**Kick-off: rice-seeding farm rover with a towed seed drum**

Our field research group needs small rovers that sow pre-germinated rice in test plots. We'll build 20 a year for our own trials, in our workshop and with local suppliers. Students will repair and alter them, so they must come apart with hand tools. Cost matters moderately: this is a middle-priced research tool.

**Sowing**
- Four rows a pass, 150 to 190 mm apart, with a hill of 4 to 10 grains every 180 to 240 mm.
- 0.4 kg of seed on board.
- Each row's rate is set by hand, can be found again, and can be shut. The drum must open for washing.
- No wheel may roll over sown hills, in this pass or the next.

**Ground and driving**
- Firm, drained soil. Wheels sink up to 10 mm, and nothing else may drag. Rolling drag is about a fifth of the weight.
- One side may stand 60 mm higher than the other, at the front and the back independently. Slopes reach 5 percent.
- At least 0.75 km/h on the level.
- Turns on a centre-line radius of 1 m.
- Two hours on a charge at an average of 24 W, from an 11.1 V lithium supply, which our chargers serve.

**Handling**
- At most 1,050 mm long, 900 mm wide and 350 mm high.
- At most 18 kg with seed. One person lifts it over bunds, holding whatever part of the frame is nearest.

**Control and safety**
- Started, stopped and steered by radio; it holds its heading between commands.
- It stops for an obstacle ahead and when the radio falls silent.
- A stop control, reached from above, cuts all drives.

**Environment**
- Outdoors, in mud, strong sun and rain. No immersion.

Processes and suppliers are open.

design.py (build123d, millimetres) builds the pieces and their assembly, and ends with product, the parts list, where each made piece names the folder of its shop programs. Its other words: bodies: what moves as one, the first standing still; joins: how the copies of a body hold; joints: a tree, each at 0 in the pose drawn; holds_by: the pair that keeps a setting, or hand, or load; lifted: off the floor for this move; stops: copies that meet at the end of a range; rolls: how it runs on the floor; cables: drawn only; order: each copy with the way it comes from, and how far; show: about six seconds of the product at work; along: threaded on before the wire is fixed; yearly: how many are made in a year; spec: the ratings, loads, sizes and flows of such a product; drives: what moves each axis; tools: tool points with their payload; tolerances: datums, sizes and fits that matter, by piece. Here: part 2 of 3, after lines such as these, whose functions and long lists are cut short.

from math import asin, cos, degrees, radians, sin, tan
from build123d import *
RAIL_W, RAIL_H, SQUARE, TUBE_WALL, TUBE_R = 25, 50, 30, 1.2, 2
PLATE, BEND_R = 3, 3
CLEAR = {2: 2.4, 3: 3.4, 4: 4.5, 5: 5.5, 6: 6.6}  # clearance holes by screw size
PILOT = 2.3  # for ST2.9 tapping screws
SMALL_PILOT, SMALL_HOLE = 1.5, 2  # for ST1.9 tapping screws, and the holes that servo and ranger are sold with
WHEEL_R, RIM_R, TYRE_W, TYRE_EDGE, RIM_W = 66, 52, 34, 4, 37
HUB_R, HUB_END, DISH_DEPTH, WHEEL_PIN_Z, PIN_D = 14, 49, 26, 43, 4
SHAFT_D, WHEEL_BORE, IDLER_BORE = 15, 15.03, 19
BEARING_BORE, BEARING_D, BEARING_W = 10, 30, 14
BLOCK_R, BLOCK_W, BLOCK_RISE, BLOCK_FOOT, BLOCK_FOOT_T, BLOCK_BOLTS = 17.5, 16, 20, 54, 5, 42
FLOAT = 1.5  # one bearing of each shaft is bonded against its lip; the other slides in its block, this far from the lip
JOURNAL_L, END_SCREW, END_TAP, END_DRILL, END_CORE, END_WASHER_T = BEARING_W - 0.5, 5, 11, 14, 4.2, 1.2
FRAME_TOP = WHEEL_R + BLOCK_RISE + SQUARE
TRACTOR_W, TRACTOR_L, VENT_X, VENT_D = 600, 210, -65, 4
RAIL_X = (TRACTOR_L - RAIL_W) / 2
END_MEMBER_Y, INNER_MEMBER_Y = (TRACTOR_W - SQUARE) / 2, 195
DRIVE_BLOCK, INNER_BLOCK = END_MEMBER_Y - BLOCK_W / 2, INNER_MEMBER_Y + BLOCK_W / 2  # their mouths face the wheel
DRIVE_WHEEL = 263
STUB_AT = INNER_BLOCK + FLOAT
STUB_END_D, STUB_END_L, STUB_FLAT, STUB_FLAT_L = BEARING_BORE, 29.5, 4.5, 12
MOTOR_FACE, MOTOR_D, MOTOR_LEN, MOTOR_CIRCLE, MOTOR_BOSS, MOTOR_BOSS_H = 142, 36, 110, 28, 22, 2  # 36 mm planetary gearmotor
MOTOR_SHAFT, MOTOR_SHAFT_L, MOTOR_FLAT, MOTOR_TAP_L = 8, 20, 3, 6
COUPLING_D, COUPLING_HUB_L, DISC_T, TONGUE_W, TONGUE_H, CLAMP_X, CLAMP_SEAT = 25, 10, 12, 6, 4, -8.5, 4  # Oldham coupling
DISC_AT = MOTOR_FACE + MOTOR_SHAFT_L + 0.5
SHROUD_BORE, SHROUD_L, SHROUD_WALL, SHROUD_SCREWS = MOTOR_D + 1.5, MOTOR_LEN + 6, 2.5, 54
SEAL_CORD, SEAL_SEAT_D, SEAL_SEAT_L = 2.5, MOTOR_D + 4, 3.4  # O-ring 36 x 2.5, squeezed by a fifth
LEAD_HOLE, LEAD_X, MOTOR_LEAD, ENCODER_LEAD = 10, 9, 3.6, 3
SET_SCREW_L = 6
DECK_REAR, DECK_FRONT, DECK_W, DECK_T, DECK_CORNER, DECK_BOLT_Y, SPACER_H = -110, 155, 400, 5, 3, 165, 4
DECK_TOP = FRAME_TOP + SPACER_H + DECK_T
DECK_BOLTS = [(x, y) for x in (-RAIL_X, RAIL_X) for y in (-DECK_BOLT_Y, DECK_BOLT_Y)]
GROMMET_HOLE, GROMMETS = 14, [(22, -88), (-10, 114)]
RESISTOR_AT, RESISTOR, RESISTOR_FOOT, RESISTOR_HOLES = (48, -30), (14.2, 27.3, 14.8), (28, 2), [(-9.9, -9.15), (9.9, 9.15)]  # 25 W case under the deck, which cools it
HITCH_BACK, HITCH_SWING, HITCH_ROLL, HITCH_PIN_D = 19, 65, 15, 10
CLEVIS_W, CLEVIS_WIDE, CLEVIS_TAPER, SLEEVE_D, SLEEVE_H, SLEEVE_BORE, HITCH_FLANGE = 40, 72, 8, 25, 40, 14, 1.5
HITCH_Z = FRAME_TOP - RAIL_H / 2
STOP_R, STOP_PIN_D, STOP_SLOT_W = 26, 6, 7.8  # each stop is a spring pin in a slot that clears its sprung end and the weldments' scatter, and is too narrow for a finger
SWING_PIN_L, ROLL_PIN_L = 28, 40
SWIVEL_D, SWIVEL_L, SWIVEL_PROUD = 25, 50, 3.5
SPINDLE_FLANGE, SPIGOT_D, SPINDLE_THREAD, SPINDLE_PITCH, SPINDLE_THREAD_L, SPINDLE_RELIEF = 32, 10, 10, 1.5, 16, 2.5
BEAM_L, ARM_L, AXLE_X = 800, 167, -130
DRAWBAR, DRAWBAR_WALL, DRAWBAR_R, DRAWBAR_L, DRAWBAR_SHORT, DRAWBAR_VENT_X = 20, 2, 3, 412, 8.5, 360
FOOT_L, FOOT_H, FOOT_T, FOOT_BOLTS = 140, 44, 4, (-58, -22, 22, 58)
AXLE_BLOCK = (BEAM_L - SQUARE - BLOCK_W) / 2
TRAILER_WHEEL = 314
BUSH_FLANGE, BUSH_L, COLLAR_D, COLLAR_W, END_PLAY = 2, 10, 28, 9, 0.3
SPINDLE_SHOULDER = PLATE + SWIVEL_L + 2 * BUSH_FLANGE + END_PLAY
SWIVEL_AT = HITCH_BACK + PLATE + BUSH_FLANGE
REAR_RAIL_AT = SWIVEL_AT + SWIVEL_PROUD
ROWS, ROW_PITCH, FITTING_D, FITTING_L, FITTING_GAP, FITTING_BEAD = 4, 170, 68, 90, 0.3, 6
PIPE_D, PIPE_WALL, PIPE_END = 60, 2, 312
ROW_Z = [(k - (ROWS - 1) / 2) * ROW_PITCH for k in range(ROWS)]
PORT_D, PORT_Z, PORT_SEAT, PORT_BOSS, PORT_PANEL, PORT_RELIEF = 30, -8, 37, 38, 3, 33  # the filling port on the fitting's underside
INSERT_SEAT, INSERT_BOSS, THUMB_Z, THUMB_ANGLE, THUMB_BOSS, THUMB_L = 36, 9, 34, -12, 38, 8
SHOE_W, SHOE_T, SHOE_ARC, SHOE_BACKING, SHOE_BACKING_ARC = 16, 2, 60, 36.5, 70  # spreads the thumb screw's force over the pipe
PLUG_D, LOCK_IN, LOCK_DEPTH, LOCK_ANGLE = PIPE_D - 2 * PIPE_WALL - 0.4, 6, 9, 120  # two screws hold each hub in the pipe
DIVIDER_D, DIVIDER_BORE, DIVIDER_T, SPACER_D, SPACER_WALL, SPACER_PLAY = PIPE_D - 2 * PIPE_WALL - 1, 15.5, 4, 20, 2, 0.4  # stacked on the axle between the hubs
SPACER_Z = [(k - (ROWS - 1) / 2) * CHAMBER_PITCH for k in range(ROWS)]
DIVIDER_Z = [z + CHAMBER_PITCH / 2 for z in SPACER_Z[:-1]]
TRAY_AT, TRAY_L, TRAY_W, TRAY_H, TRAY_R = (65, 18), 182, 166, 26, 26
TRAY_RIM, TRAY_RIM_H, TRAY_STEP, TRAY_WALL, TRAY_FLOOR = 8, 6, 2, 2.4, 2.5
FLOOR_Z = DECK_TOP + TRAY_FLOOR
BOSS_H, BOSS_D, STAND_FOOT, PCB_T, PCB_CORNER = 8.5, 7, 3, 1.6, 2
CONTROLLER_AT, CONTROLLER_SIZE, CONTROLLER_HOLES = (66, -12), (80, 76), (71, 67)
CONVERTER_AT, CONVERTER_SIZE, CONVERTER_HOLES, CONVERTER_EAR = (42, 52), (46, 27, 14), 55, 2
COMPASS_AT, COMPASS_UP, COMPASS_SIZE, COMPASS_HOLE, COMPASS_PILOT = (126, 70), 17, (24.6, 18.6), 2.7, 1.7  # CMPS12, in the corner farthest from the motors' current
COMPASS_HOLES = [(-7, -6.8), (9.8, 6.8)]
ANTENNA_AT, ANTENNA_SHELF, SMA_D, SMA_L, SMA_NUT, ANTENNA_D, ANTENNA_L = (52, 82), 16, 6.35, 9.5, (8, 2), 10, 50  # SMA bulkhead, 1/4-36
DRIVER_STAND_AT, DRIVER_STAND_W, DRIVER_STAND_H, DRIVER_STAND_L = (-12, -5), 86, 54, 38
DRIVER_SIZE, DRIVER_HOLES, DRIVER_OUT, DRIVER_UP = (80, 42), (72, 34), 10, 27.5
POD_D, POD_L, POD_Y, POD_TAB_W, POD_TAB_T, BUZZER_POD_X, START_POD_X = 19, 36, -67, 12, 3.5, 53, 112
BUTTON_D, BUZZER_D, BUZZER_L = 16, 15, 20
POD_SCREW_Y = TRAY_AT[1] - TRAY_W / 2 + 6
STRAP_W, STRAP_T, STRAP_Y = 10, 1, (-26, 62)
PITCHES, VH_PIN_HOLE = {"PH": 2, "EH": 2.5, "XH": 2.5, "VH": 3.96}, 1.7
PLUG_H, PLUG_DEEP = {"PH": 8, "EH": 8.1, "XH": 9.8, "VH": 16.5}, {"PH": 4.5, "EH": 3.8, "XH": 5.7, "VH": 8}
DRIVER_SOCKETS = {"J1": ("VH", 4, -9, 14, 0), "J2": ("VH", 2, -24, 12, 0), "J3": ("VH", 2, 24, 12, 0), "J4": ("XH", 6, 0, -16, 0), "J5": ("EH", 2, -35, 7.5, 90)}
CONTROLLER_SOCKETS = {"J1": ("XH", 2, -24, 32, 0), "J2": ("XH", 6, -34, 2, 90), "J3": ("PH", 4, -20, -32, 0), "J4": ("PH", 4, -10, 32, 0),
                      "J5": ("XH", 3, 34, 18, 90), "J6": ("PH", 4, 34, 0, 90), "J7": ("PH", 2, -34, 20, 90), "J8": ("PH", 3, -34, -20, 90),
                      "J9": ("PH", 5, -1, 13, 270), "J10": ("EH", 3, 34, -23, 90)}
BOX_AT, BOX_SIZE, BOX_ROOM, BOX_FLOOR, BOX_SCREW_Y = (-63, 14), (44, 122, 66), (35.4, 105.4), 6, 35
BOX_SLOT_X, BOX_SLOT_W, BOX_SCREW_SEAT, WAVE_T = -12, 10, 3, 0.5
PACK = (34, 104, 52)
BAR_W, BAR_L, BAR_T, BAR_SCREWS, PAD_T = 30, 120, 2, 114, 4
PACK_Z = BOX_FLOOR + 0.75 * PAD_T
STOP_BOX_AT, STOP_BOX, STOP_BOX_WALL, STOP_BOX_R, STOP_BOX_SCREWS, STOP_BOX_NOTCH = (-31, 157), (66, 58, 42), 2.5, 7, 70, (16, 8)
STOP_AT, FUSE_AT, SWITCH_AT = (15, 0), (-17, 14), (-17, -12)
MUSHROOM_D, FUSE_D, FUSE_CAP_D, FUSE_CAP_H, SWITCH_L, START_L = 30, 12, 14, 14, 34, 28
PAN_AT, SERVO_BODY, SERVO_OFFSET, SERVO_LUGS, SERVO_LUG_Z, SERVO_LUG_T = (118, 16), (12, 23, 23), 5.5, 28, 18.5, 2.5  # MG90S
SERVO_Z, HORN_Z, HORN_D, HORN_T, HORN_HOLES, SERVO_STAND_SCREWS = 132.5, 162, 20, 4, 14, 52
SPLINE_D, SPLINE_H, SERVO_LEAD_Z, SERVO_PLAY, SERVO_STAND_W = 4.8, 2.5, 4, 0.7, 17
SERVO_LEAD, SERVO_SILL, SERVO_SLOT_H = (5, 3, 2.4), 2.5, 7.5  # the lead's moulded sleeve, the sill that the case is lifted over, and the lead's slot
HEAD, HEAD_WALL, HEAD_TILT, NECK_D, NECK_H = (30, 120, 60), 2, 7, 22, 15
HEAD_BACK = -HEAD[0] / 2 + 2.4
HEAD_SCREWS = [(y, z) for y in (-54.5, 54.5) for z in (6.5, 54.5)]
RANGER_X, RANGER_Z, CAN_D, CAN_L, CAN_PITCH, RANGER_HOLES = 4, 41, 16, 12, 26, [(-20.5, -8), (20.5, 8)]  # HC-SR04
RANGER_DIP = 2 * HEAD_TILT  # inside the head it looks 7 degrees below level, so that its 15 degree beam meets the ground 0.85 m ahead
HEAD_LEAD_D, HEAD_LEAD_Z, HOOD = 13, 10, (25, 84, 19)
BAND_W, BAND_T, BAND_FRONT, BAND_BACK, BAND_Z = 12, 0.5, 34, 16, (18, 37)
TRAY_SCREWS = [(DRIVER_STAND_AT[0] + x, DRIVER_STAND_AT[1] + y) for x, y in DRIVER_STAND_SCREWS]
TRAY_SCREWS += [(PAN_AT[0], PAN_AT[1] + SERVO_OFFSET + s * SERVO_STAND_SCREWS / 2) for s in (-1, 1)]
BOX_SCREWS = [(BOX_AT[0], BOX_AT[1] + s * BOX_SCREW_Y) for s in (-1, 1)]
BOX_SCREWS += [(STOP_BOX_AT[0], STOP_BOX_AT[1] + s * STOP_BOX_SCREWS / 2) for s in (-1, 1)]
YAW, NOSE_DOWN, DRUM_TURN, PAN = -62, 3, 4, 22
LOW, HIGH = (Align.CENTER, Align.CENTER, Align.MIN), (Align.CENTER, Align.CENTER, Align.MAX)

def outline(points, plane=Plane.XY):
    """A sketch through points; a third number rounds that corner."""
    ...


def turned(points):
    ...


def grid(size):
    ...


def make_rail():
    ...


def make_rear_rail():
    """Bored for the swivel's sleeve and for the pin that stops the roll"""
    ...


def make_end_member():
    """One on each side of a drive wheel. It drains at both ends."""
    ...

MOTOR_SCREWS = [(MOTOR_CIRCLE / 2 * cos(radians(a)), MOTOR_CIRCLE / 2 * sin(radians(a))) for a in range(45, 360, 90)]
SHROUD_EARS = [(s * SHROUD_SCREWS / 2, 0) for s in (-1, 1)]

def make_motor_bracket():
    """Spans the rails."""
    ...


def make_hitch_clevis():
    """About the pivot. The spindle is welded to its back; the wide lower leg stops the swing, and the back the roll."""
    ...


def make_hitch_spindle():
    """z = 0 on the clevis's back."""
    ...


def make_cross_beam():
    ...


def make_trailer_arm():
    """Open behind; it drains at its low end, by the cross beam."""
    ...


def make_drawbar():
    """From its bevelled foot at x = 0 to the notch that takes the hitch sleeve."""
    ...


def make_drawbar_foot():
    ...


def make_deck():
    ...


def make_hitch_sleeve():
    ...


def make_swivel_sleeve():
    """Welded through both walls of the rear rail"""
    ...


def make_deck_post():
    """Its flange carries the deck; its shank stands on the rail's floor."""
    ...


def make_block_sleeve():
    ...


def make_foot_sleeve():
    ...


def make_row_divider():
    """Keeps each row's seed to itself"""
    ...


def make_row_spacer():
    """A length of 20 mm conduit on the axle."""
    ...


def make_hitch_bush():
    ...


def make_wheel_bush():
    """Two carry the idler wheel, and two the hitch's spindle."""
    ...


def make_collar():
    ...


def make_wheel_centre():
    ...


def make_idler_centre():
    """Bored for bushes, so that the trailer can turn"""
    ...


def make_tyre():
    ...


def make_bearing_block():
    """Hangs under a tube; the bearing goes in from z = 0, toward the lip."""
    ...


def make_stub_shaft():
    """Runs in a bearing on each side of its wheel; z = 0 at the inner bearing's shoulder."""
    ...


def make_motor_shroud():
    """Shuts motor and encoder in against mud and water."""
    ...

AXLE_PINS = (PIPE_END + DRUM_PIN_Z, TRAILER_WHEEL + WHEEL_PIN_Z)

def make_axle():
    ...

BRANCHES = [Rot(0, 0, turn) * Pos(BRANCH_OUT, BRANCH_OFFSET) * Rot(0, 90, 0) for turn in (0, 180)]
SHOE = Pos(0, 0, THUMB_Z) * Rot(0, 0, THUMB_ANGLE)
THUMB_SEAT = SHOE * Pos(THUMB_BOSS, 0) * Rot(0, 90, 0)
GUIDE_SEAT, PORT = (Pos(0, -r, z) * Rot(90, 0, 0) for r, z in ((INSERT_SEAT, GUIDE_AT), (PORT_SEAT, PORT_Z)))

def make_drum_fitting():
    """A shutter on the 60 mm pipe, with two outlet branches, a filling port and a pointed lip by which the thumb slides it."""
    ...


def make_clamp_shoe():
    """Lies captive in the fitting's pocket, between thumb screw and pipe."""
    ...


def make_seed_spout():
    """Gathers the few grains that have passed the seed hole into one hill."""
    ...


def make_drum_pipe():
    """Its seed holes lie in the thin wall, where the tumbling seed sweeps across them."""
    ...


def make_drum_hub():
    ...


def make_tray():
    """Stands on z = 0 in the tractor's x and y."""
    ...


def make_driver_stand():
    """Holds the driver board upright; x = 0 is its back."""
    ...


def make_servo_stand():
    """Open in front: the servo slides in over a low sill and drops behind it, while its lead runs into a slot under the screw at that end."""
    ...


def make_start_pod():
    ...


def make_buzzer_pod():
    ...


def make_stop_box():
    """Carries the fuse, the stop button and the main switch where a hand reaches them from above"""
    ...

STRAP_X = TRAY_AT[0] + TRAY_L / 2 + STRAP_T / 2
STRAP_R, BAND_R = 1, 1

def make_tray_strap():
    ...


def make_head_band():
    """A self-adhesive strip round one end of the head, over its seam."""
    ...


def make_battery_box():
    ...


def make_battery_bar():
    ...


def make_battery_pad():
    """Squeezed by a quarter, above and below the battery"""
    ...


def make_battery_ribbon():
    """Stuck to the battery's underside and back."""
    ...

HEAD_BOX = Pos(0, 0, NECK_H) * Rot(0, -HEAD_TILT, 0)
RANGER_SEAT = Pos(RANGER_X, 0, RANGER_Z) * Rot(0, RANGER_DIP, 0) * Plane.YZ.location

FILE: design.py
def make_head_frame():
    """Neck, floor and back of the head, with a hood under which the lead enters; z = 0 lies on the servo's horn."""
    d, w, h = HEAD
    room = HEAD_WALL + 0.3
    with BuildPart() as frame:
        Cylinder(NECK_D / 2, NECK_H + 3, align=LOW)
        split(bisect_by=Plane(HEAD_BOX).offset(1), keep=Keep.BOTTOM)
        Cylinder(2.2, 2.5, align=LOW, mode=Mode.SUBTRACT)  # centres it on the horn's middle screw
        with Locations(HEAD_BOX), Locations((-d / 2, 0)):
            Box(d - room, w - 2 * room, 2.4, align=(Align.MIN, Align.CENTER, Align.MIN))
            Box(HEAD_BACK + d / 2, w - 2 * room, h - room, align=(Align.MIN, Align.CENTER, Align.MIN))
            Box(*HOOD, align=(Align.MAX, Align.CENTER, Align.MIN))
            Box(HOOD[0] - HEAD_WALL, HOOD[1] - 2 * HEAD_WALL, HOOD[2] - HEAD_WALL, align=(Align.MAX, Align.CENTER, Align.MIN), mode=Mode.SUBTRACT)
        with Locations(HEAD_BOX * Plane.YZ.offset(HEAD_BACK).location):
            with Locations(*HEAD_SCREWS):
                Hole(CLEAR[3] / 2, 3)
            with Locations((0, HEAD_LEAD_Z)):
                Hole(HEAD_LEAD_D / 2, 3)  # passes the plug at either end of the ranger's lead
        with Locations((0, 0, NECK_H + 5)), GridLocations(0, HORN_HOLES, 1, 2):
            CounterBoreHole(CLEAR[2] / 2, 2.3, NECK_H + 2.5)
    return frame.part


def make_head_cover():
    d, w, h = HEAD
    inside = d / 2 - HEAD_WALL
    with BuildPart() as cover:
        Box(d, w, h, align=LOW)
        fillet([e for e in cover.edges() if e.center().Z > 1], BAND_R)
        with Locations((inside, 0)):
            Box(d, w - 2 * HEAD_WALL, h - HEAD_WALL, align=(Align.MAX, Align.CENTER, Align.MIN), mode=Mode.SUBTRACT)
        with Locations(Plane.YZ.offset(HEAD_BACK)), Locations(*HEAD_SCREWS):
            Box(7.5, 7.5, inside - HEAD_BACK, align=LOW)
            Cylinder(PILOT / 2, 10, align=LOW, mode=Mode.SUBTRACT)
        with Locations(RANGER_SEAT):
            for y, z in RANGER_HOLES:
                with Locations((y, z)):
                    Cylinder(2.5, (inside + HEAD_WALL / 2 - RANGER_X - z * sin(radians(RANGER_DIP))) / cos(radians(RANGER_DIP)), align=LOW)
                    Cylinder(SMALL_PILOT / 2, 6.5, align=LOW, mode=Mode.SUBTRACT)
            with GridLocations(CAN_PITCH, 0, 2, 1):
                Cylinder(CAN_D / 2 + 0.3, d, align=LOW, mode=Mode.SUBTRACT)
        with Locations(Plane.XZ.offset(w / 2)), Locations((3, 38)):
            Hole(1.5, HEAD_WALL + 1)  # vent
    return cover.part


def board(size, holes):
    with BuildPart() as pcb:
        with BuildSketch():
            RectangleRounded(*size, PCB_CORNER)
            with Locations(*grid(holes)):
                Circle(1.6, mode=Mode.SUBTRACT)
        extrude(amount=PCB_T)
    return pcb.part


def make_controller_board():
    return board(CONTROLLER_SIZE, CONTROLLER_HOLES)


def make_driver_board():
    with BuildPart() as pcb:
        add(board(DRIVER_SIZE, DRIVER_HOLES))
        for series, ways, x, y, _ in DRIVER_SOCKETS.values():
            if series == "VH":
                with Locations((x, y)), GridLocations(PITCHES[series], 0, ways, 1):
                    Hole(VH_PIN_HOLE / 2)
    return pcb.part


# ---------------------------------------------------------------- bought parts

def screw(d, length, head_d, head_h, head, key):
    """head: "cap", "button", "hex", "pan" or "set"; key: the socket's or spanner's size."""
    with BuildPart() as piece:
        Cylinder(d / 2, length, align=HIGH)
        chamfer(piece.edges().sort_by(Axis.Z)[0], min(0.12 * d, 0.6))
        if head == "hex":
            with BuildSketch():
                RegularPolygon(key / 2, 6, major_radius=False)
            extrude(amount=head_h)
            return piece.part
        if head != "set":
            Cylinder(head_d / 2, head_h, align=LOW)
            fillet(piece.edges().sort_by(Axis.Z)[-1], head_h * {"cap": 0.1, "button": 0.85, "pan": 0.5}[head])
        with BuildSketch(Plane.XY.offset(head_h)):
            if head == "pan":
                Rectangle(key, key / 4)
                Rectangle(key / 4, key)
            else:
                RegularPolygon(key / 2, 6, major_radius=False)
        extrude(amount=-0.55 * (head_h or d), mode=Mode.SUBTRACT)
    return piece.part


def locknut(d, across, hexagon, height):
    with BuildPart() as nut:
        with BuildSketch():
            RegularPolygon(across / 2, 6, major_radius=False)
        extrude(amount=hexagon)
        with Locations((0, 0, hexagon)):
            Cone(0.47 * across, 0.4 * across, height - hexagon, align=LOW)
        Hole(d / 2)
    return nut.part


def plain_ring(bore, outside, height, align=LOW):
    with BuildPart() as piece:
        Cylinder(outside / 2, height, align=align)
        Hole(bore / 2)
    return piece.part


def make_hitch_pin():
    """ISO 7379 shoulder screw, 10 x 50, M8."""
    with BuildPart() as pin:
        add(screw(8, RAIL_H + 13, 16, 7, "cap", 5))
        Cylinder(HITCH_PIN_D / 2 - 0.02, RAIL_H, align=HIGH)
    return pin.part


def spring_pin(d, length):
    with BuildPart() as pin:
        Cylinder(d / 2, length)
        chamfer(pin.edges().filter_by(GeomType.CIRCLE), 0.1 * d)
        Hole(0.3 * d)
    return pin.part


def panel_nut(d, across, height):
    with BuildPart() as nut:
        with BuildSketch():
            RegularPolygon(across / 2, 6, major_radius=False)
        extrude(amount=-height)
        Hole(d / 2)
    return nut.part


def make_thumb_screw():
    return turned([(0, -THUMB_L), (1.1, -THUMB_L), (1.5, 0.4 - THUMB_L), (1.5, 0), (4.5, 0, 0.4), (4.5, 3.5, 0.8), (0, 3.5)])


def make_gearmotor():
    """z = 0 at the gearbox's face."""
    with BuildPart() as motor:
        Cylinder(MOTOR_D / 2, 41, align=HIGH)
        chamfer(motor.edges().sort_by(Axis.Z)[-1], 0.4)
        Cylinder(MOTOR_D / 2 - 0.1, MOTOR_LEN - 12, align=HIGH)
        Cylinder(16, MOTOR_LEN, align=HIGH)  # encoder cap
        Cylinder(MOTOR_BOSS / 2, MOTOR_BOSS_H, align=LOW)
        with Locations((0, 0, MOTOR_BOSS_H)):
            Hole(MOTOR_SHAFT / 2 + 0.02, 18)
        with Locations(*MOTOR_SCREWS):
            Hole(1.5, MOTOR_TAP_L)
    return motor.part


def make_gearmotor_shaft():
    with BuildPart() as shaft:
        with Locations((0, 0, MOTOR_SHAFT_L)):
            Cylinder(MOTOR_SHAFT / 2 - 0.01, MOTOR_SHAFT_L + 15.9, align=HIGH)
            chamfer(shaft.edges().sort_by(Axis.Z)[-1], 0.5)
            with Locations((MOTOR_FLAT, 0)):
                Box(MOTOR_SHAFT, MOTOR_SHAFT, 14, align=(Align.MIN, Align.CENTER, Align.MAX), mode=Mode.SUBTRACT)
    return shaft.part


def make_shaft_seal():
    """V-ring: its lip is drawn 0.3 into the gearbox's boss, at z = 0."""
    r = MOTOR_SHAFT / 2 - 0.1
    return turned([(r, 3), (r, 1.2), (r + 1.9, -0.3), (r + 2.4, 0.1), (r + 1, 1.2), (r + 2.1, 1.2), (r + 1.8, 3)])


def make_shroud_seal():
    with BuildPart() as seal:
        Torus((MOTOR_D + SEAL_CORD) / 2, SEAL_CORD / 2)
    return seal.part


def lead_seal(lead):
    """A closed grommet in the shroud's end, whose outer face is z = 0; it grips its lead."""
    r, grip = LEAD_HOLE / 2, lead / 2
    return turned([(grip, -2), (r + 2, -2, 0.7), (r + 2, 0), (r, 0), (r, SHROUD_WALL), (r + 0.7, SHROUD_WALL), (r, SHROUD_WALL + 1.5), (grip, SHROUD_WALL + 1.5)])


CLAMP_SCREW = Pos(CLAMP_X, CLAMP_SEAT, -COUPLING_HUB_L / 2) * Rot(-90, 0, 0)


def coupling_hub(bore, flat):
    """Slit, with a D bore; its tongue stands on z = 0 and runs along y."""
    with BuildPart() as hub:
        with BuildSketch():
            Circle(COUPLING_D / 2)
            Rectangle(TONGUE_W, 2 * COUPLING_D, mode=Mode.INTERSECT)
        extrude(amount=TONGUE_H)
        Cylinder(COUPLING_D / 2, COUPLING_HUB_L, align=HIGH)
        with BuildSketch():
            Circle(bore / 2)
            with Locations((flat + 0.01, 0)):
                Rectangle(bore, bore, align=(Align.MIN, Align.CENTER), mode=Mode.SUBTRACT)
            Rectangle(COUPLING_D, 1, align=(Align.MAX, Align.CENTER))
        extrude(amount=COUPLING_D, both=True, mode=Mode.SUBTRACT)
        with Locations(CLAMP_SCREW):
            Cylinder(2.9, COUPLING_D, align=LOW, mode=Mode.SUBTRACT)
            Hole(CLEAR[3] / 2, CLAMP_SEAT)
            Hole(1.5)
    return hub.part


def make_coupling_disc():
    with BuildPart() as disc:
        Cylinder(COUPLING_D / 2, DISC_T, align=LOW)
        Hole(MOTOR_SHAFT / 2)
        Box(COUPLING_D, TONGUE_W + 0.04, TONGUE_H + 0.3, align=LOW, mode=Mode.SUBTRACT)
        with Locations((0, 0, DISC_T)):
            Box(TONGUE_W + 0.04, COUPLING_D, TONGUE_H + 0.3, align=HIGH, mode=Mode.SUBTRACT)
    return disc.part


def make_servo():
    """z = 0 at its underside, about the output shaft."""
    with BuildPart() as servo:
        with Locations((0, SERVO_OFFSET)):
            Box(*SERVO_BODY, align=LOW)
            with Locations((0, 0, SERVO_LUG_Z)):
                Box(SERVO_BODY[0], SERVO_LUGS + 4.5, SERVO_LUG_T, align=LOW)
            with GridLocations(0, SERVO_LUGS, 1, 2):
                Hole(SMALL_HOLE / 2)
            with Locations((0, -SERVO_BODY[1] / 2, SERVO_LEAD_Z)):
                Box(*SERVO_LEAD, align=(Align.CENTER, Align.MAX, Align.CENTER))
        Cylinder(5.8, HORN_Z - SERVO_Z - 1, align=LOW)
        with Locations((0, 0, HORN_Z - SERVO_Z - 1)):
            Hole(2.45, 8)
    return servo.part


def make_servo_spline():
    with BuildPart() as spline:
        with Locations((0, 0, SPLINE_H)):
            Cylinder(SPLINE_D / 2, SPLINE_H + 8.9, align=HIGH)
            Hole(1, 6)
    return spline.part


def make_servo_horn():
    with BuildPart() as horn:
        Cylinder(HORN_D / 2, HORN_T, align=LOW)
        Cylinder(SPLINE_D / 2, SPLINE_H, align=LOW, mode=Mode.SUBTRACT)
        Hole(CLEAR[2] / 2)
        with GridLocations(0, HORN_HOLES, 1, 2):
            Hole(1)
    return horn.part


def make_ranger():
    """z = 0 on the board's front; the cans point up."""
    with BuildPart() as ranger:
        Box(45, 20, PCB_T, align=HIGH)
        with Locations(*RANGER_HOLES):
            Hole(SMALL_HOLE / 2)
        with GridLocations(CAN_PITCH, 0, 2, 1):
            Cylinder(CAN_D / 2, CAN_L, align=LOW)
            with Locations((0, 0, CAN_L)):
                Hole(CAN_D / 2 - 2, 5)
        with Locations((0, -7, -PCB_T)):
            Box(10, 4, 6, align=HIGH)
    return ranger.part


def make_converter():
    with BuildPart() as converter:
        Box(*CONVERTER_SIZE, align=LOW)
        fillet(converter.edges().filter_by(Axis.Z), 2)
        with BuildSketch():
            SlotCenterToCenter(CONVERTER_HOLES, 9)
        extrude(amount=CONVERTER_EAR)
        with GridLocations(CONVERTER_HOLES, 0, 2, 1):
            Hole(CLEAR[3] / 2)
    return converter.part


def make_battery():
    with BuildPart() as pack:
        with Locations((0, 0, 0), (0, 0, PACK[2] / 2 - 1)):
            Box(PACK[0], PACK[1], PACK[2] / 2 + 1, align=LOW)
        fillet(pack.edges().filter_by(Axis.Y), 2)
    return pack.part


def make_grommet():
    r = GROMMET_HOLE / 2
    return turned([(r - 2, -1.5), (r, -1.5), (r + 0.7, 0), (r, 0), (r, DECK_T), (r + 2, DECK_T), (r + 2, DECK_T + 1.5, 0.7), (r - 2, DECK_T + 1.5)])


def panel_switch(length):
    """16 mm push switch: the bezel stands on z = 0."""
    r = BUTTON_D / 2
    return turned([(0, -length), (4, -length), (4, 6 - length), (r - 1, 6 - length), (r - 1, -12), (r, -12), (r, 0), (r + 0.8, 0), (r + 0.8, 1.5), (6.5, 1.5), (6.5, 3, 1), (0, 3)])


def make_filling_cap():
    """Rubber plug with a pull tab; its flange stands on z = 0, and its barb catches under the port's rim."""
    r = PORT_D / 2
    with BuildPart() as cap:
        add(turned([(0, 0), (r - 2.5, 0), (r - 2.5, -5.5), (r - 0.8, -5.5), (r + 0.6, -PORT_PANEL), (r, -PORT_PANEL), (r, 0), (r + 2.5, 0), (r + 2.5, 2), (0, 2)]))
        with BuildSketch(), Locations((0, -r - 4)):
            SlotOverall(18, 10, rotation=90)
        extrude(amount=2)
    return cap.part


def make_compass():
    """z = 0 under its board; the lead is soldered to the row of pins at -x."""
    with BuildPart() as compass:
        Box(*COMPASS_SIZE, PCB_T, align=LOW)
        with Locations(*COMPASS_HOLES):
            Hole(COMPASS_HOLE / 2)
        with Locations((1.5, 0, PCB_T)):
            Box(5.2, 3.8, 1.1, align=LOW)
        with Locations((-COMPASS_SIZE[0] / 2, 0, PCB_T)):
            Box(2.5, 15.2, 2.5, align=(Align.MIN, Align.CENTER, Align.MIN))
    return compass.part


def make_antenna_socket():
    """SMA bulkhead jack: its hexagon bears under the panel at z = 0."""
    with BuildPart() as jack:
        with BuildSketch():
            RegularPolygon(SMA_NUT[0] / 2, 6, major_radius=False)
        extrude(amount=-SMA_NUT[1])
        Cylinder(1.5, 8, align=HIGH)
        Cylinder(SMA_D / 2, SMA_L, align=LOW)
    return jack.part


def make_antenna():
    """z = 0 at the jack's mouth, on which it seats."""
    r = ANTENNA_D / 2
    return turned([(0, 0), (SMA_D / 2, 0), (SMA_D / 2, -4), (r, -4), (r, 8), (r - 1, ANTENNA_L - 4, 2), (0, ANTENNA_L - 4)])


def make_braking_resistor():
    """Its foot stands on z = 0; both leads leave at -y."""
    with BuildPart() as resistor:
        Box(*RESISTOR, align=LOW)
        fillet(resistor.edges().filter_by(Axis.Y).group_by(Axis.Z)[-1], 4)
        Box(RESISTOR_FOOT[0], RESISTOR[1], RESISTOR_FOOT[1], align=LOW)
        with Locations(*RESISTOR_HOLES):
            Hole(CLEAR[3] / 2)
    return resistor.part


def make_buzzer():
    """z = 0 at its front, which has the sound hole."""
    return turned([(0, -BUZZER_L), (BUZZER_D / 2, -BUZZER_L), (BUZZER_D / 2, 0, 1.5), (1.5, 0), (1.5, -2), (0, -2)])


def make_stop_button():
    """Mushroom head on a 16 mm stem; the bezel stands on z = 0."""
    r, head = BUTTON_D / 2, MUSHROOM_D / 2
    return turned([(0, -26), (5, -26), (5, -21), (r - 1, -21), (r - 1, -12), (r, -12), (r, 0), (r + 2, 0), (r + 2, 5), (r - 1, 5), (r - 1, 11), (head, 11), (head, 18, 3), (r, 20), (0, 20)])


def make_fuse_holder():
    """For a 12 mm hole; the cap that carries the fuse twists off above z = 0."""
    r, cap = FUSE_D / 2, FUSE_CAP_D / 2
    return turned([(0, -26), (2, -26), (2, -22), (r - 1, -22), (r - 1, -10), (r, -10), (r, 0), (cap + 1, 0), (cap + 1, 2.5), (r, 2.5), (r, 3), (cap, 3), (cap, FUSE_CAP_H, 1), (0, FUSE_CAP_H)])


def xt60(length):
    with BuildPart() as plug:
        section = [(-8, -4, 1), (5, -4), (8, -1.5), (8, 1.5), (5, 4), (-8, 4, 1)]
        extrude(outline(section), amount=length / 2, both=True)
        with GridLocations(0, 8, 1, 2):
            Box(9, 1, 5, mode=Mode.SUBTRACT)
    return plug.part


def jst(series, ways):
    """A keyed socket with its plug in it, standing on the board."""
    span, deep, high = (ways - 1) * PITCHES[series], PLUG_DEEP[series], PLUG_H[series]
    with BuildPart() as plug:
        Box(span + (3.9 if series == "PH" else 4.4), deep, 0.7 * high, align=LOW)
        Box(span + 3.2, deep - 1.6, high, align=LOW)
        with Locations((0, -deep / 2, 0.7 * high)):
            Box(span, 1, 0.2 * high, align=HIGH, mode=Mode.SUBTRACT)
    return plug.part


# ---------------------------------------------------------------- places

TRAILER = Pos(AXLE_X, 0, WHEEL_R) * Rot(0, NOSE_DOWN, 0) * Pos(-AXLE_X, 0, -WHEEL_R)
FOOT = TRAILER * Plane.YZ.offset(RAIL_W).location * Pos(0, HITCH_Z)
BAR = Pos((FOOT * Pos(0, 0, FOOT_T)).position)
PIVOT = Pos(BAR.position.X + DRAWBAR_L, 0, HITCH_Z)
CLEVIS = PIVOT * Rot(0, 0, YAW)
TRACTOR = CLEVIS * Pos(REAR_RAIL_AT + TRACTOR_L / 2, 0, -HITCH_Z)
ALONG_X, ALONG_Y, OVER = Rot(0, 90, 0), Rot(0, 0, 90), Rot(180, 0, 0)
SPINDLE, SWIVEL = (CLEVIS * Pos(x, 0) * ALONG_X for x in (HITCH_BACK, SWIVEL_AT))

# Along each axle, right side first: z points outward and y up
DRIVE_SIDES = [TRACTOR * Rot(0, 0, turn) * Pos(0, 0, WHEEL_R) * Rot(90, 0, 0) for turn in (0, 180)]
TRAILER_SIDES = [TRAILER * Pos(AXLE_X, 0, WHEEL_R) * Rot(0, 0, turn) * Rot(90, 0, 0) for turn in (0, 180)]
DRUM = TRAILER_SIDES[0] * Rot(0, 0, DRUM_TURN + NOSE_DOWN)
DRUM_SIDES = [DRUM, DRUM * OVER]
BLOCKS = [side * Pos(0, 0, DRIVE_BLOCK) for side in DRIVE_SIDES] + [side * Pos(0, 0, AXLE_BLOCK) for side in TRAILER_SIDES]
BLOCKS += [side * Pos(0, 0, INNER_BLOCK) * Rot(0, 180, 0) for side in DRIVE_SIDES]
LOCATING = (1, 2, 3)
BEARINGS = [place * Pos(0, 0, 0 if n in LOCATING else -FLOAT) for n, place in enumerate(BLOCKS, 1)]
WHEELS = [side * Pos(0, 0, DRIVE_WHEEL) * OVER for side in DRIVE_SIDES] + [side * Pos(0, 0, TRAILER_WHEEL) for side in DRUM_SIDES]
MOTORS = [side * Pos(0, 0, MOTOR_FACE) for side in DRIVE_SIDES]
SHROUD_ENDS = [place * Pos(0, 0, -SHROUD_L - SHROUD_WALL) for place in MOTORS]
DISCS = [side * Pos(0, 0, DISC_AT) for side in DRIVE_SIDES]
MOTOR_HUBS, SHAFT_HUBS = [place * ALONG_Y for place in DISCS], [place * Pos(0, 0, DISC_T) * OVER for place in DISCS]
COLLARS = [WHEELS[3] * Pos(0, 0, z) for z in (DISH_DEPTH - BUSH_FLANGE - END_PLAY - COLLAR_W, HUB_END + BUSH_FLANGE + END_PLAY)]
FITTINGS = [DRUM * Pos(0, 0, z) for z in ROW_Z]
HUBS = [side * Pos(0, 0, PIPE_END) for side in (DRUM, DRUM * Rot(0, 0, 2 * LOCK_ANGLE) * OVER)]
LOCKS = [place * Rot(0, 0, LOCK_ANGLE + turn) * Pos(PIPE_D / 2, 0, -LOCK_IN) * ALONG_X for place in HUBS for turn in (0, 180)]

DECK = TRACTOR * Pos(0, 0, DECK_TOP)
FLOOR = TRACTOR * Pos(0, 0, FLOOR_Z)
CONTROLLER = FLOOR * Pos(*CONTROLLER_AT, BOSS_H)
CONVERTER = FLOOR * Pos(*CONVERTER_AT, BOSS_H)
COMPASS = FLOOR * Pos(*COMPASS_AT, COMPASS_UP)
ANTENNA = DECK * Pos(*ANTENNA_AT, TRAY_H - TRAY_WALL)
BRAKING = DECK * Pos(*RESISTOR_AT, -DECK_T) * Rot(0, 180, 0)
DRIVER = FLOOR * Pos(*DRIVER_STAND_AT, DRIVER_UP) * Plane.YZ.offset(DRIVER_OUT).location
BOX = DECK * Pos(*BOX_AT)
BOX_TOP = BOX * Pos(0, 0, BOX_SIZE[2] - BAR_T)
BUZZER_POD, START_POD = (DECK * Pos(x, POD_Y) for x in (BUZZER_POD_X, START_POD_X))
START = START_POD * Pos(POD_L / 2, 0, POD_D / 2) * ALONG_X
STOP, FUSE, SWITCH = (DECK * Pos(*STOP_BOX_AT) * Pos(x, y, STOP_BOX[2]) for x, y in (STOP_AT, FUSE_AT, SWITCH_AT))
SERVO = TRACTOR * Pos(*PAN_AT, SERVO_Z)
HORN = TRACTOR * Pos(*PAN_AT, HORN_Z) * Rot(0, 0, PAN)
NECK = HORN * Pos(0, 0, HORN_T)
COVER = NECK * HEAD_BOX
RANGER = COVER * RANGER_SEAT
MAIN_PLUG = TRACTOR * Plane((-29, -20, 191), x_dir=(1, 0, 0), z_dir=(0, 1, 0)).location
CHARGE_PLUG = TRACTOR * Plane((-60, 63, 284), x_dir=(-1, 1, 0), z_dir=(1, 1, 2)).location
BALANCE_PLUG = TRACTOR * Plane((-72, -36, 196), x_dir=(0, 1, 0), z_dir=(0, 0, 1)).location
SOCKETS = {(name, ref): (series, ways, place * Pos(x, y, PCB_T) * Rot(0, 0, turn))
           for name, place, sockets in (("Driver", DRIVER, DRIVER_SOCKETS), ("Controller", CONTROLLER, CONTROLLER_SOCKETS))
           for ref, (series, ways, x, y, turn) in sockets.items()}


def sockets(series, ways):
    return [place for kind, n, place in SOCKETS.values() if (kind, n) == (series, ways)]


if __name__ == "__main__":
    end_member, bracket, arm, block, centre = make_end_member(), make_motor_bracket(), make_trailer_arm(), make_bearing_block(), make_wheel_centre()

    tyre, stub, shroud, collar, hitch_bush, wheel_bush = make_tyre(), make_stub_shaft(), make_motor_shroud(), make_collar(), make_hitch_bush(), make_wheel_bush()
    post, block_sleeve, foot_sleeve, pad = make_deck_post(), make_block_sleeve(), make_foot_sleeve(), make_battery_pad()
    fitting, divider, hub, spout, thumb_screw = make_drum_fitting(), make_row_divider(), make_drum_hub(), make_seed_spout(), make_thumb_screw()
    spacer, shoe, filling_cap, compass_screw = make_row_spacer(), make_clamp_shoe(), make_filling_cap(), screw(2.2, 6.5, 4.2, 1.8, "pan", 2.4)
    strap, band, motor, motor_shaft, grommet, pin = make_tray_strap(), make_head_band(), make_gearmotor(), make_gearmotor_shaft(), make_grommet(), spring_pin(PIN_D, 2 * HUB_R)
    motor_hub, shaft_hub, disc = coupling_hub(MOTOR_SHAFT, MOTOR_FLAT), coupling_hub(STUB_END_D, STUB_FLAT), make_coupling_disc()
    shaft_seal, shroud_seal, motor_grommet, encoder_grommet = make_shaft_seal(), make_shroud_seal(), lead_seal(MOTOR_LEAD), lead_seal(ENCODER_LEAD)
    inner_ring, outer_ring = plain_ring(BEARING_BORE, 15.6, BEARING_W), plain_ring(16.2, BEARING_D, BEARING_W)
    m2, m3, m4, m5_set = screw(2, 6, 3.8, 2, "cap", 1.5), screw(3, 6, 5.5, 3, "cap", 2.5), screw(4, 10, 7.6, 2.2, "button", 2.5), screw(5, SET_SCREW_L, 5, 0, "set", 2.5)
    m3_medium, m3_long, end_screw, end_washer = screw(3, 8, 5.5, 3, "cap", 2.5), screw(3, 10, 5.5, 3, "cap", 2.5), screw(END_SCREW, 10, 9.5, 2.75, "button", 3), plain_ring(5.3, 15, END_WASHER_T)
    m4_short, m5_button = screw(4, 8, 7.6, 2.2, "button", 2.5), screw(5, 35, 9.5, 2.75, "button", 3)
    m5_bolt, m6_bolt = screw(5, 70, 0, 3.5, "hex", 8), screw(6, 40, 0, 4, "hex", 10)
    tapping, small_tapping = screw(2.9, 9.5, 5.5, 2.4, "pan", 3), screw(1.9, 6.5, 3.6, 1.6, "pan", 2)
    m5_nut, m6_nut, m5_washer, m6_washer = locknut(5, 8, 4.7, 6.2), locknut(6, 10, 5.2, 7), plain_ring(5.3, 10, 1), plain_ring(6.4, 12, 1.6)
    insert, wave_washer = plain_ring(3, 4, 4, HIGH), plain_ring(4.3, 9, WAVE_T)
    ph4, xh6, vh2 = jst("PH", 4), jst("XH", 6), jst("VH", 2)
    under_rail, behind_beam = Pos(0, 0, FRAME_TOP - RAIL_H) * OVER, Pos(0, 0, -RAIL_W) * OVER

    assembly = Compound(children=[
        TRACTOR * Pos(-RAIL_X, 0, HITCH_Z) * ALONG_Y * make_rear_rail(),  # Rear rail-1
        TRACTOR * Pos(RAIL_X, 0, HITCH_Z) * ALONG_Y * make_rail(),  # Rail-1
        *[TRACTOR * Pos(0, s * y, FRAME_TOP - SQUARE / 2) * end_member for y in (END_MEMBER_Y, INNER_MEMBER_Y) for s in (-1, 1)],  # End member
        *[place * bracket for place in MOTORS],  # Motor bracket
        SWIVEL * make_swivel_sleeve(),  # Swivel sleeve-1
        *[SWIVEL * Pos(0, 0, z) * turn * wheel_bush for z, turn in ((0, OVER), (SWIVEL_L, Location()))],  # Swivel bush
        CLEVIS * Pos(REAR_RAIL_AT + RAIL_W + 2 - ROLL_PIN_L / 2, STOP_R) * ALONG_X * spring_pin(STOP_PIN_D, ROLL_PIN_L),  # Roll stop pin-1
        CLEVIS * make_hitch_clevis(),  # Hitch clevis-1
        SPINDLE * make_hitch_spindle(),  # Hitch spindle-1
        SPINDLE * Pos(0, 0, SPINDLE_SHOULDER) * plain_ring(10.5, 20, 2),  # Spindle washer-1
        SPINDLE * Pos(0, 0, SPINDLE_SHOULDER + 2) * locknut(SPINDLE_THREAD, 16, 8.4, 11.4),  # Spindle nut-1
        *[place * motor for place in MOTORS],  # Gearmotor
        *[place * ALONG_Y * motor_shaft for place in MOTORS],  # Gearmotor shaft
        *[place * Pos(x, y, PLATE) * m3_medium for place in MOTORS for x, y in MOTOR_SCREWS],  # Motor screw, thread lock
        *[place * shroud for place in MOTORS],  # Motor shroud
        *[place * Pos(0, 0, -SEAL_SEAT_L + SEAL_CORD / 2) * shroud_seal for place in MOTORS],  # Shroud seal
        *[place * Pos(x, y, PLATE) * tapping for place in MOTORS for x, y in SHROUD_EARS],  # Shroud screw
        *[place * Pos(LEAD_X, 0) * motor_grommet for place in SHROUD_ENDS],  # Motor lead grommet
        *[place * Pos(-LEAD_X, 0) * encoder_grommet for place in SHROUD_ENDS],  # Encoder lead grommet
        *[place * Pos(0, 0, MOTOR_BOSS_H) * shaft_seal for place in MOTORS],  # Shaft seal
        *[place * motor_hub for place in MOTOR_HUBS],  # Motor coupling hub
        *[place * disc for place in DISCS],  # Coupling disc
        *[place * shaft_hub for place in SHAFT_HUBS],  # Shaft coupling hub
        *[place * CLAMP_SCREW * m3_long for place in MOTOR_HUBS + SHAFT_HUBS],  # Clamp screw, thread lock
        *[side * Pos(0, 0, STUB_AT) * stub for side in DRIVE_SIDES],  # Stub shaft
        *[place * centre for place in WHEELS[:3]],  # Wheel centre
        WHEELS[3] * make_idler_centre(),  # Idler centre-1
        *[place * tyre for place in WHEELS],  # Tyre
        *[place * Pos(0, 0, WHEEL_PIN_Z) * ALONG_X * pin for place in WHEELS[:3]],  # Spring pin
        *[place * block for place in BLOCKS],  # Bearing block
        *[place * outer_ring for place in BEARINGS],  # Bearing outer ring
        *[place * inner_ring for place in BEARINGS],  # Bearing inner ring
        *[place * Pos(0, 0, BEARING_W) * end_washer for place in BEARINGS[:4]],  # End washer
        *[place * Pos(0, 0, BEARING_W + END_WASHER_T) * end_screw for place in BEARINGS[:4]],  # End screw, thread lock
        *[place * Pos(s * BLOCK_BOLTS / 2, BLOCK_RISE + SQUARE, BLOCK_W / 2) * Rot(-90, 0, 0) * m5_button for place in BLOCKS for s in (-1, 1)],  # Block screw, thread lock
        *[place * Pos(s * BLOCK_BOLTS / 2, BLOCK_RISE, BLOCK_W / 2) * Rot(-90, 0, 0) * block_sleeve for place in BLOCKS for s in (-1, 1)],  # Block sleeve
        DECK * Pos(0, 0, -DECK_T) * make_deck(),  # Deck-1
        BRAKING * make_braking_resistor(),  # Braking resistor-1
        *[BRAKING * Pos(x, y, RESISTOR_FOOT[1]) * m3 for x, y in RESISTOR_HOLES],  # Resistor screw, thread lock
        *[TRACTOR * Pos(x, y, FRAME_TOP) * post for x, y in DECK_BOLTS],  # Deck post
        *[TRACTOR * Pos(x, y) * under_rail * m5_washer for x, y in DECK_BOLTS],  # Deck washer
        *[TRACTOR * Pos(x, y, -1) * under_rail * m5_bolt for x, y in DECK_BOLTS],  # Deck bolt
        *[DECK * Pos(x, y) * m5_nut for x, y in DECK_BOLTS],  # Deck nut
        *[DECK * Pos(x, y, -DECK_T) * grommet for x, y in GROMMETS],  # Grommet
        DECK * make_tray(),  # Tray-1
        *[DECK * Pos(STRAP_X, y) * Plane.XZ.location * strap for y in STRAP_Y],  # Tray strap
        FLOOR * Pos(*DRIVER_STAND_AT) * make_driver_stand(),  # Driver stand-1
        FLOOR * Pos(PAN_AT[0], PAN_AT[1] + SERVO_OFFSET) * make_servo_stand(),  # Servo stand-1
        *[FLOOR * Pos(x, y, STAND_FOOT) * wave_washer for x, y in TRAY_SCREWS],  # Wave washer
        *[FLOOR * Pos(x, y, STAND_FOOT + WAVE_T) * m4 for x, y in TRAY_SCREWS],  # Tray screw
        DRIVER * make_driver_board(),  # Driver board-1
        CONTROLLER * make_controller_board(),  # Controller board-1
        *[DRIVER * Pos(x, y, PCB_T) * tapping for x, y in grid(DRIVER_HOLES)],  # Board screw
        *[CONTROLLER * Pos(x, y, PCB_T) * tapping for x, y in grid(CONTROLLER_HOLES)],  # Board screw
        sockets("VH", 4)[0] * jst("VH", 4),  # Supply plug-1
        sockets("EH", 2)[0] * jst("EH", 2),  # Resistor plug-1
        sockets("EH", 3)[0] * jst("EH", 3),  # Start plug-1
        sockets("PH", 5)[0] * jst("PH", 5),  # Compass plug-1
        *[place * vh2 for place in sockets("VH", 2)],  # Motor plug
        sockets("XH", 2)[0] * jst("XH", 2),  # Two-way plug-1
        sockets("PH", 2)[0] * jst("PH", 2),  # Thermistor plug-1
        sockets("PH", 3)[0] * jst("PH", 3),  # Buzzer plug-1
        sockets("XH", 3)[0] * jst("XH", 3),  # Three-way plug-1
        *[place * ph4 for place in sockets("PH", 4)],  # Four-way plug
        *[place * xh6 for place in sockets("XH", 6)],  # Six-way plug
        CONVERTER * make_converter(),  # Converter-1
        *[CONVERTER * Pos(s * CONVERTER_HOLES / 2, 0, CONVERTER_EAR) * tapping for s in (-1, 1)],  # Converter screw
        COMPASS * make_compass(),  # Compass-1
        *[COMPASS * Pos(x, y, PCB_T) * compass_screw for x, y in COMPASS_HOLES],  # Compass screw
        ANTENNA * make_antenna_socket(),  # Antenna socket-1
        ANTENNA * Pos(0, 0, TRAY_WALL + SMA_NUT[1]) * panel_nut(SMA_D, *SMA_NUT),  # Antenna nut-1
        ANTENNA * Pos(0, 0, SMA_L) * make_antenna(),  # Antenna-1
        BUZZER_POD * make_buzzer_pod(),  # Buzzer pod-1
        START_POD * make_start_pod(),  # Start pod-1
        BUZZER_POD * Pos(POD_L / 2 + 1, 0, POD_D / 2) * ALONG_X * make_buzzer(),  # Buzzer-1
        START * panel_switch(START_L),  # Start button-1
        *[DECK * Pos(x, POD_SCREW_Y, TRAY_H + POD_TAB_T) * tapping for x in (BUZZER_POD_X, START_POD_X)],  # Pod screw
        DECK * Pos(*STOP_BOX_AT) * make_stop_box(),  # Stop box-1
        STOP * make_stop_button(),  # Stop button-1
        SWITCH * panel_switch(SWITCH_L),  # Main switch-1
        *[place * Pos(0, 0, -STOP_BOX_WALL) * panel_nut(BUTTON_D, 19, 3) for place in (STOP, SWITCH)],  # Button nut
        FUSE * make_fuse_holder(),  # Fuse holder-1
        FUSE * Pos(0, 0, -STOP_BOX_WALL) * panel_nut(FUSE_D, 14, 3),  # Fuse holder nut-1
        BOX * make_battery_box(),  # Battery box-1
        *[DECK * Pos(x, y, BOX_SCREW_SEAT) * wave_washer for x, y in BOX_SCREWS],  # Wave washer
        *[DECK * Pos(x, y, BOX_SCREW_SEAT + WAVE_T) * m4_short for x, y in BOX_SCREWS],  # Box screw
        *[BOX_TOP * Pos(0, s * BAR_SCREWS / 2) * insert for s in (-1, 1)],  # Insert
        BOX * Pos(0, 0, PACK_Z) * make_battery(),  # Battery-1
        BOX * Pos(0, 0, PACK_Z) * Plane.XZ.location * make_battery_ribbon(),  # Battery ribbon-1
        BOX_TOP * make_battery_bar(),  # Battery bar-1
        *[place * pad for place in (BOX_TOP * Pos(0, 0, -PAD_T), BOX * Pos(0, 0, BOX_FLOOR))],  # Battery pad
        *[BOX_TOP * Pos(0, s * BAR_SCREWS / 2, BAR_T) * m3 for s in (-1, 1)],  # Bar screw
        MAIN_PLUG * xt60(30),  # Main plug-1
        CHARGE_PLUG * xt60(22),  # Charge plug-1
        BALANCE_PLUG * jst("XH", 4),  # Balance plug-1
        SERVO * make_servo(),  # Pan servo-1
        *[SERVO * Pos(0, SERVO_OFFSET + s * SERVO_LUGS / 2, SERVO_LUG_Z + SERVO_LUG_T) * small_tapping for s in (-1, 1)],  # Servo screw
        HORN * make_servo_spline(),  # Pan servo spline-1
        HORN * make_servo_horn(),  # Horn-1
        NECK * m2,  # Horn screw, thread lock-1
        NECK * make_head_frame(),  # Head frame-1
        *[NECK * Pos(0, s * HORN_HOLES / 2, 2.5) * m2 for s in (-1, 1)],  # Horn screw, thread lock
        COVER * make_head_cover(),  # Head cover-1
        RANGER * make_ranger(),  # Ultrasonic ranger-1
        *[RANGER * Pos(x, y, -PCB_T) * OVER * small_tapping for x, y in RANGER_HOLES],  # Ranger screw
        *[COVER * Pos(-HEAD[0] / 2, y, z) * Rot(0, -90, 0) * tapping for y, z in HEAD_SCREWS],  # Head screw
        *[COVER * Pos(0, 0, z) * turn * Pos(0, -(HEAD[1] + BAND_T) / 2) * band for z, turn in zip(BAND_Z, (Location(), OVER))],  # Head band
        TRAILER * Pos(RAIL_W / 2, 0, HITCH_Z) * ALONG_Y * make_cross_beam(),  # Cross beam-1
        *[TRAILER * Pos(-ARM_L / 2, s * (BEAM_L - SQUARE) / 2, FRAME_TOP - SQUARE / 2) * arm for s in (-1, 1)],  # Trailer arm
        FOOT * make_drawbar_foot(),  # Drawbar foot-1
        BAR * make_drawbar(),  # Drawbar-1
        *[FOOT * Pos(x, 0) * OVER * foot_sleeve for x in FOOT_BOLTS],  # Foot sleeve
        *[FOOT * Pos(x, 0) * behind_beam * m6_washer for x in FOOT_BOLTS],  # Foot washer
        *[FOOT * Pos(x, 0, -1.6) * behind_beam * m6_bolt for x in FOOT_BOLTS],  # Foot bolt
        *[FOOT * Pos(x, 0, FOOT_T) * m6_nut for x in FOOT_BOLTS],  # Foot nut
        PIVOT * Pos(0, 0, -SLEEVE_H / 2) * make_hitch_sleeve(),  # Hitch sleeve-1
        *[PIVOT * turn * Pos(0, 0, SLEEVE_H / 2) * hitch_bush for turn in (Location(), OVER)],  # Hitch bush
        CLEVIS * Pos(0, 0, RAIL_H / 2) * make_hitch_pin(),  # Hitch pin-1
        CLEVIS * OVER * Pos(0, 0, RAIL_H / 2) * plain_ring(8.4, 16, 1.6),  # Hitch washer-1
        CLEVIS * OVER * Pos(0, 0, RAIL_H / 2 + 1.6) * locknut(8, 13, 6.8, 9.2),  # Hitch nut-1
        BAR * Pos(DRAWBAR_L - STOP_R, 0, (DRAWBAR - SWING_PIN_L) / 2 + 0.5) * spring_pin(STOP_PIN_D, SWING_PIN_L),  # Swing stop pin-1
        DRUM * make_axle(),  # Axle-1
        *[place * fitting for place in FITTINGS],  # Drum fitting
        DRUM * make_drum_pipe(),  # Drum pipe-1
        *[DRUM * Pos(0, 0, z - DIVIDER_T / 2) * divider for z in DIVIDER_Z],  # Row divider
        *[DRUM * Pos(0, 0, z) * spacer for z in SPACER_Z],  # Row spacer
        *[place * hub for place in HUBS],  # Drum hub
        *[place * tapping for place in LOCKS],  # Drum screw
        *[place * branch * spout for place in FITTINGS for branch in BRANCHES],  # Seed spout
        *[place * seat * insert for place in FITTINGS for seat in (THUMB_SEAT, GUIDE_SEAT)],  # Insert
        *[place * GUIDE_SEAT * m3_medium for place in FITTINGS],  # Guide screw, thread lock
        *[place * SHOE * shoe for place in FITTINGS],  # Clamp shoe
        *[place * THUMB_SEAT * Pos(0, 0, PIPE_D / 2 + SHOE_T + THUMB_L - THUMB_BOSS) * thumb_screw for place in FITTINGS],  # Thumb screw
        *[place * PORT * filling_cap for place in FITTINGS],  # Filling cap
        DRUM * Pos(0, 0, AXLE_PINS[0]) * ALONG_X * pin,  # Spring pin-4
        *[WHEELS[3] * Pos(0, 0, z) * turn * wheel_bush for z, turn in ((DISH_DEPTH, OVER), (HUB_END, Location()))],  # Wheel bush
        *[place * collar for place in COLLARS],  # Collar
        *[place * Pos(SHAFT_D / 2 + SET_SCREW_L, 0, COLLAR_W / 2) * ALONG_X * m5_set for place in COLLARS],  # Set screw, thread lock
    ])


# ---------------------------------------------------------------- the product

def at(place, x=0, y=0, z=0):
    return list((place * Pos(x, y, z)).position)


def way(place, x=0, y=0, z=1):
    return list((place * Pos(x, y, z)).position - place.position)


def copies(name, *numbers):
    return [f"{name}-{n}" for n in numbers]


def every(name, count):
    return copies(name, *range(1, count + 1))


def made(folder, material, finish):
    return {"folder": folder, "material": material, "finish": finish}


def unit(name, finish, material, grams, threads=()):
    return {"bought": name, "finish": finish, "material": material, "grams": grams, "threads": list(threads)}


def thread(male, d, pitch, start, end):
    return {"male": male, "d": d, "pitch": pitch, "from": list(start), "to": list(end)}


def put(names, direction, travel):
    return {"put": names if isinstance(names, list) else [names], "from": list(direction), "travel": travel}


def lead(d, finish, *points):
    """A wire through points in the tractor's coordinates, or through places; ("head", place) rides on the head."""
    bodies = [p[0] if isinstance(p, tuple) and p[0] == "head" else "tractor" for p in points]
    places = [p[1] if body == "head" else p for p, body in zip(points, bodies)]
    spots = [(p if isinstance(p, Location) else TRACTOR * Pos(p)).position for p in places]
    runs = [(b - a).normalized() for a, b in zip(spots, spots[1:])]
    ways = [runs[0], *((a + b).normalized() for a, b in zip(runs, runs[1:])), runs[-1]]
    return {"d": d, "finish": f"{finish} plastic", "through": [[body, list(p), list(w)] for body, p, w in zip(bodies, spots, ways)]}


def twin(d, finishes, starts, shared, ends):
    """Two wires that are laced together, one above the other, through the shared points; each has a start and an end of its own."""
    points = [Vector(p) for p in shared]
    runs = [(b - a).normalized() for a, b in zip([points[0], *points], [*points[1:], points[-1]])]
    ups = [(Vector(UP) - run * run.Z).normalized() for run in runs]
    return [lead(d, finish, *start, *[TRACTOR * Pos(p + up * (side * d / 2)) for p, up in zip(points, ups)], *end)
            for side, finish, start, end in zip((1, -1), finishes, starts, ends)]


def plug(name, ref, pin=None):
    """The top of a plug, at one pin or in its middle, and a point straight above it."""
    series, ways, place = SOCKETS[name, ref]
    x = 0 if pin is None else (pin - (ways + 1) / 2) * PITCHES[series]
    return [place * Pos(x, 0, PLUG_H[series] + z) for z in (0, 5)]


def into(name, ref, pin=None):
    return plug(name, ref, pin)[::-1]


def to_motor(side, x):
    """A lead's way along the top of a shroud, down behind it and in through its grommet."""
    return [SHROUD_ENDS[side] * Pos(x, y, z) for y, z in ((31, 20), (29, -6), (14, -20), (0, -8), (0, -2), (0, SHROUD_L + SHROUD_WALL - MOTOR_LEN))]


STEEL, PAINT, NYLON, GREY_PVC = "mild steel S235", "#35322f paint", "PA12", "#6f8696 plastic"
WHITE, BLACK, RED, YELLOW = "white plastic", "#1c2229 plastic", "#d23a32 plastic", "#f5cf2e plastic"
GEARMOTOR = "36 mm planetary DC gear motor 12 V 18 W, 139:1, 43 rpm, stall 6 A, gearbox 3 N m rated and 9 peak, with Hall encoder and suppression capacitors"
BEARING_NAME = "self-aligning ball bearing 2200-2RS, 10 x 30 x 14"
COUPLING_NAME = "of a 25 mm Oldham coupling, 3 N m rated, 6 peak, for 1.5 mm and 3 degrees of misalignment"
CLAMP_THREAD = thread(False, 3, 0.5, (CLAMP_X, -0.5, -COUPLING_HUB_L / 2), (CLAMP_X, -9, -COUPLING_HUB_L / 2))
SERVO_NAME = "metal-gear micro servo MG90S 5 V, 0.18 N m, with potentiometer"
SMA_PITCH = 25.4 / 36
UP, DOWN = (0, 0, 1), (0, 0, -1)
AHEAD, BEHIND, LEFT, RIGHT = way(TRACTOR, 1, 0, 0), way(TRACTOR, -1, 0, 0), way(TRACTOR, 0, 1, 0), way(TRACTOR, 0, -1, 0)
NEAR, FAR, BRANCH_WAY = way(DRUM), way(DRUM, 0, 0, -1), way(DRUM, 1, 0, 0)
BRANCH_BACK, ROW_NUMBERS = way(DRUM, -1, 0, 0), range(1, ROWS + 1)
PLUGS = {"Driver": ["Supply plug-1", *every("Motor plug", 2), "Six-way plug-1", "Resistor plug-1"],
         "Controller": ["Two-way plug-1", "Thermistor plug-1", "Buzzer plug-1", "Three-way plug-1", *every("Four-way plug", 3), "Six-way plug-2", "Compass plug-1", "Start plug-1"]}


def wheel_parts(n):
    names = ("Gearmotor shaft", "Shaft seal", "Motor coupling hub", "Coupling disc", "Shaft coupling hub", "Stub shaft", "Wheel centre", "Tyre", "Spring pin", "End washer", "End screw, thread lock")
    return [f"{name}-{n}" for name in names] + copies("Clamp screw, thread lock", n, n + 2) + copies("Bearing inner ring", n, n + 4)


def shutter_parts(n):
    return [f"{name}-{n}" for name in ("Drum fitting", "Guide screw, thread lock", "Thumb screw", "Clamp shoe", "Filling cap")] + copies("Seed spout", 2 * n - 1, 2 * n) + copies("Insert", 2 * n + 1, 2 * n + 2)


def block_steps(n):
    """A locating bearing is bonded into its block and they slide on together; a floating one goes on its journal first. An end screw frees either."""
    out, rings = way(BLOCKS[n - 1]), [f"Bearing outer ring-{n}", f"Bearing inner ring-{n}"]
    end = [put(f"End washer-{n}", out, 10), put(f"End screw, thread lock-{n}", out, 15)] if n <= 4 else []
    if n in LOCATING:
        return [{"group": f"block {n}", "steps": [{"put": [f"Bearing block-{n}"]}, put(rings, way(BLOCKS[n - 1], 0, 0, -1), 20)]}, put(f"@block {n}", out, 20), *end]
    return [put(rings, out, 35), *end, put(f"Bearing block-{n}", out, 35)]


def drive_steps(n):
    """The motor is shrouded and the wheel set is built on the bench. The set is lifted under its two members, and its tongue slides into the coupling's disc."""
    side = DRIVE_SIDES[n - 1]
    out, inward, across = way(side), way(side, 0, 0, -1), way(side, 1, 0, 0)
    blocks = (2 * n - 1, 2 * n, 2 * n + 7, 2 * n + 8)
    return [
        put(copies("Block sleeve", *blocks), DOWN, 32),
        {"group": f"motor {n}", "steps": [{"put": [f"Motor shroud-{n}"]}, put([f"Motor lead grommet-{n}", f"Encoder lead grommet-{n}"], inward, 10),
                                          put(f"Shroud seal-{n}", out, 10), put([f"Gearmotor-{n}", f"Gearmotor shaft-{n}"], out, MOTOR_LEN + 5)]},
        {"put": [f"@motor {n}"], "path": [way(side, 0, 0, -MOTOR_SHAFT_L - 2), [0, 0, -60]]},
        put(copies("Motor screw, thread lock", *range(4 * n - 3, 4 * n + 1)), out, 10), put(copies("Shroud screw", 2 * n - 1, 2 * n), out, 12),
        put(f"Shaft seal-{n}", out, 20), put(f"Motor coupling hub-{n}", out, 12), put(f"Clamp screw, thread lock-{n}", way(MOTOR_HUBS[n - 1] * CLAMP_SCREW), 16),
        put(f"Coupling disc-{n}", out, 10),
        {"group": f"wheel set {n}", "steps": [
            {"put": [f"Wheel centre-{n}"]}, put(f"Tyre-{n}", out, 40), put(f"Stub shaft-{n}", out, 100), put(f"Spring pin-{n}", across, 30), *block_steps(n), *block_steps(n + 4),
            put(f"Shaft coupling hub-{n}", inward, 12), put(f"Clamp screw, thread lock-{n + 2}", DOWN, 16)]},
        put(f"@wheel set {n}", DOWN, 130), put(copies("Block screw, thread lock", *blocks), UP, 40)]
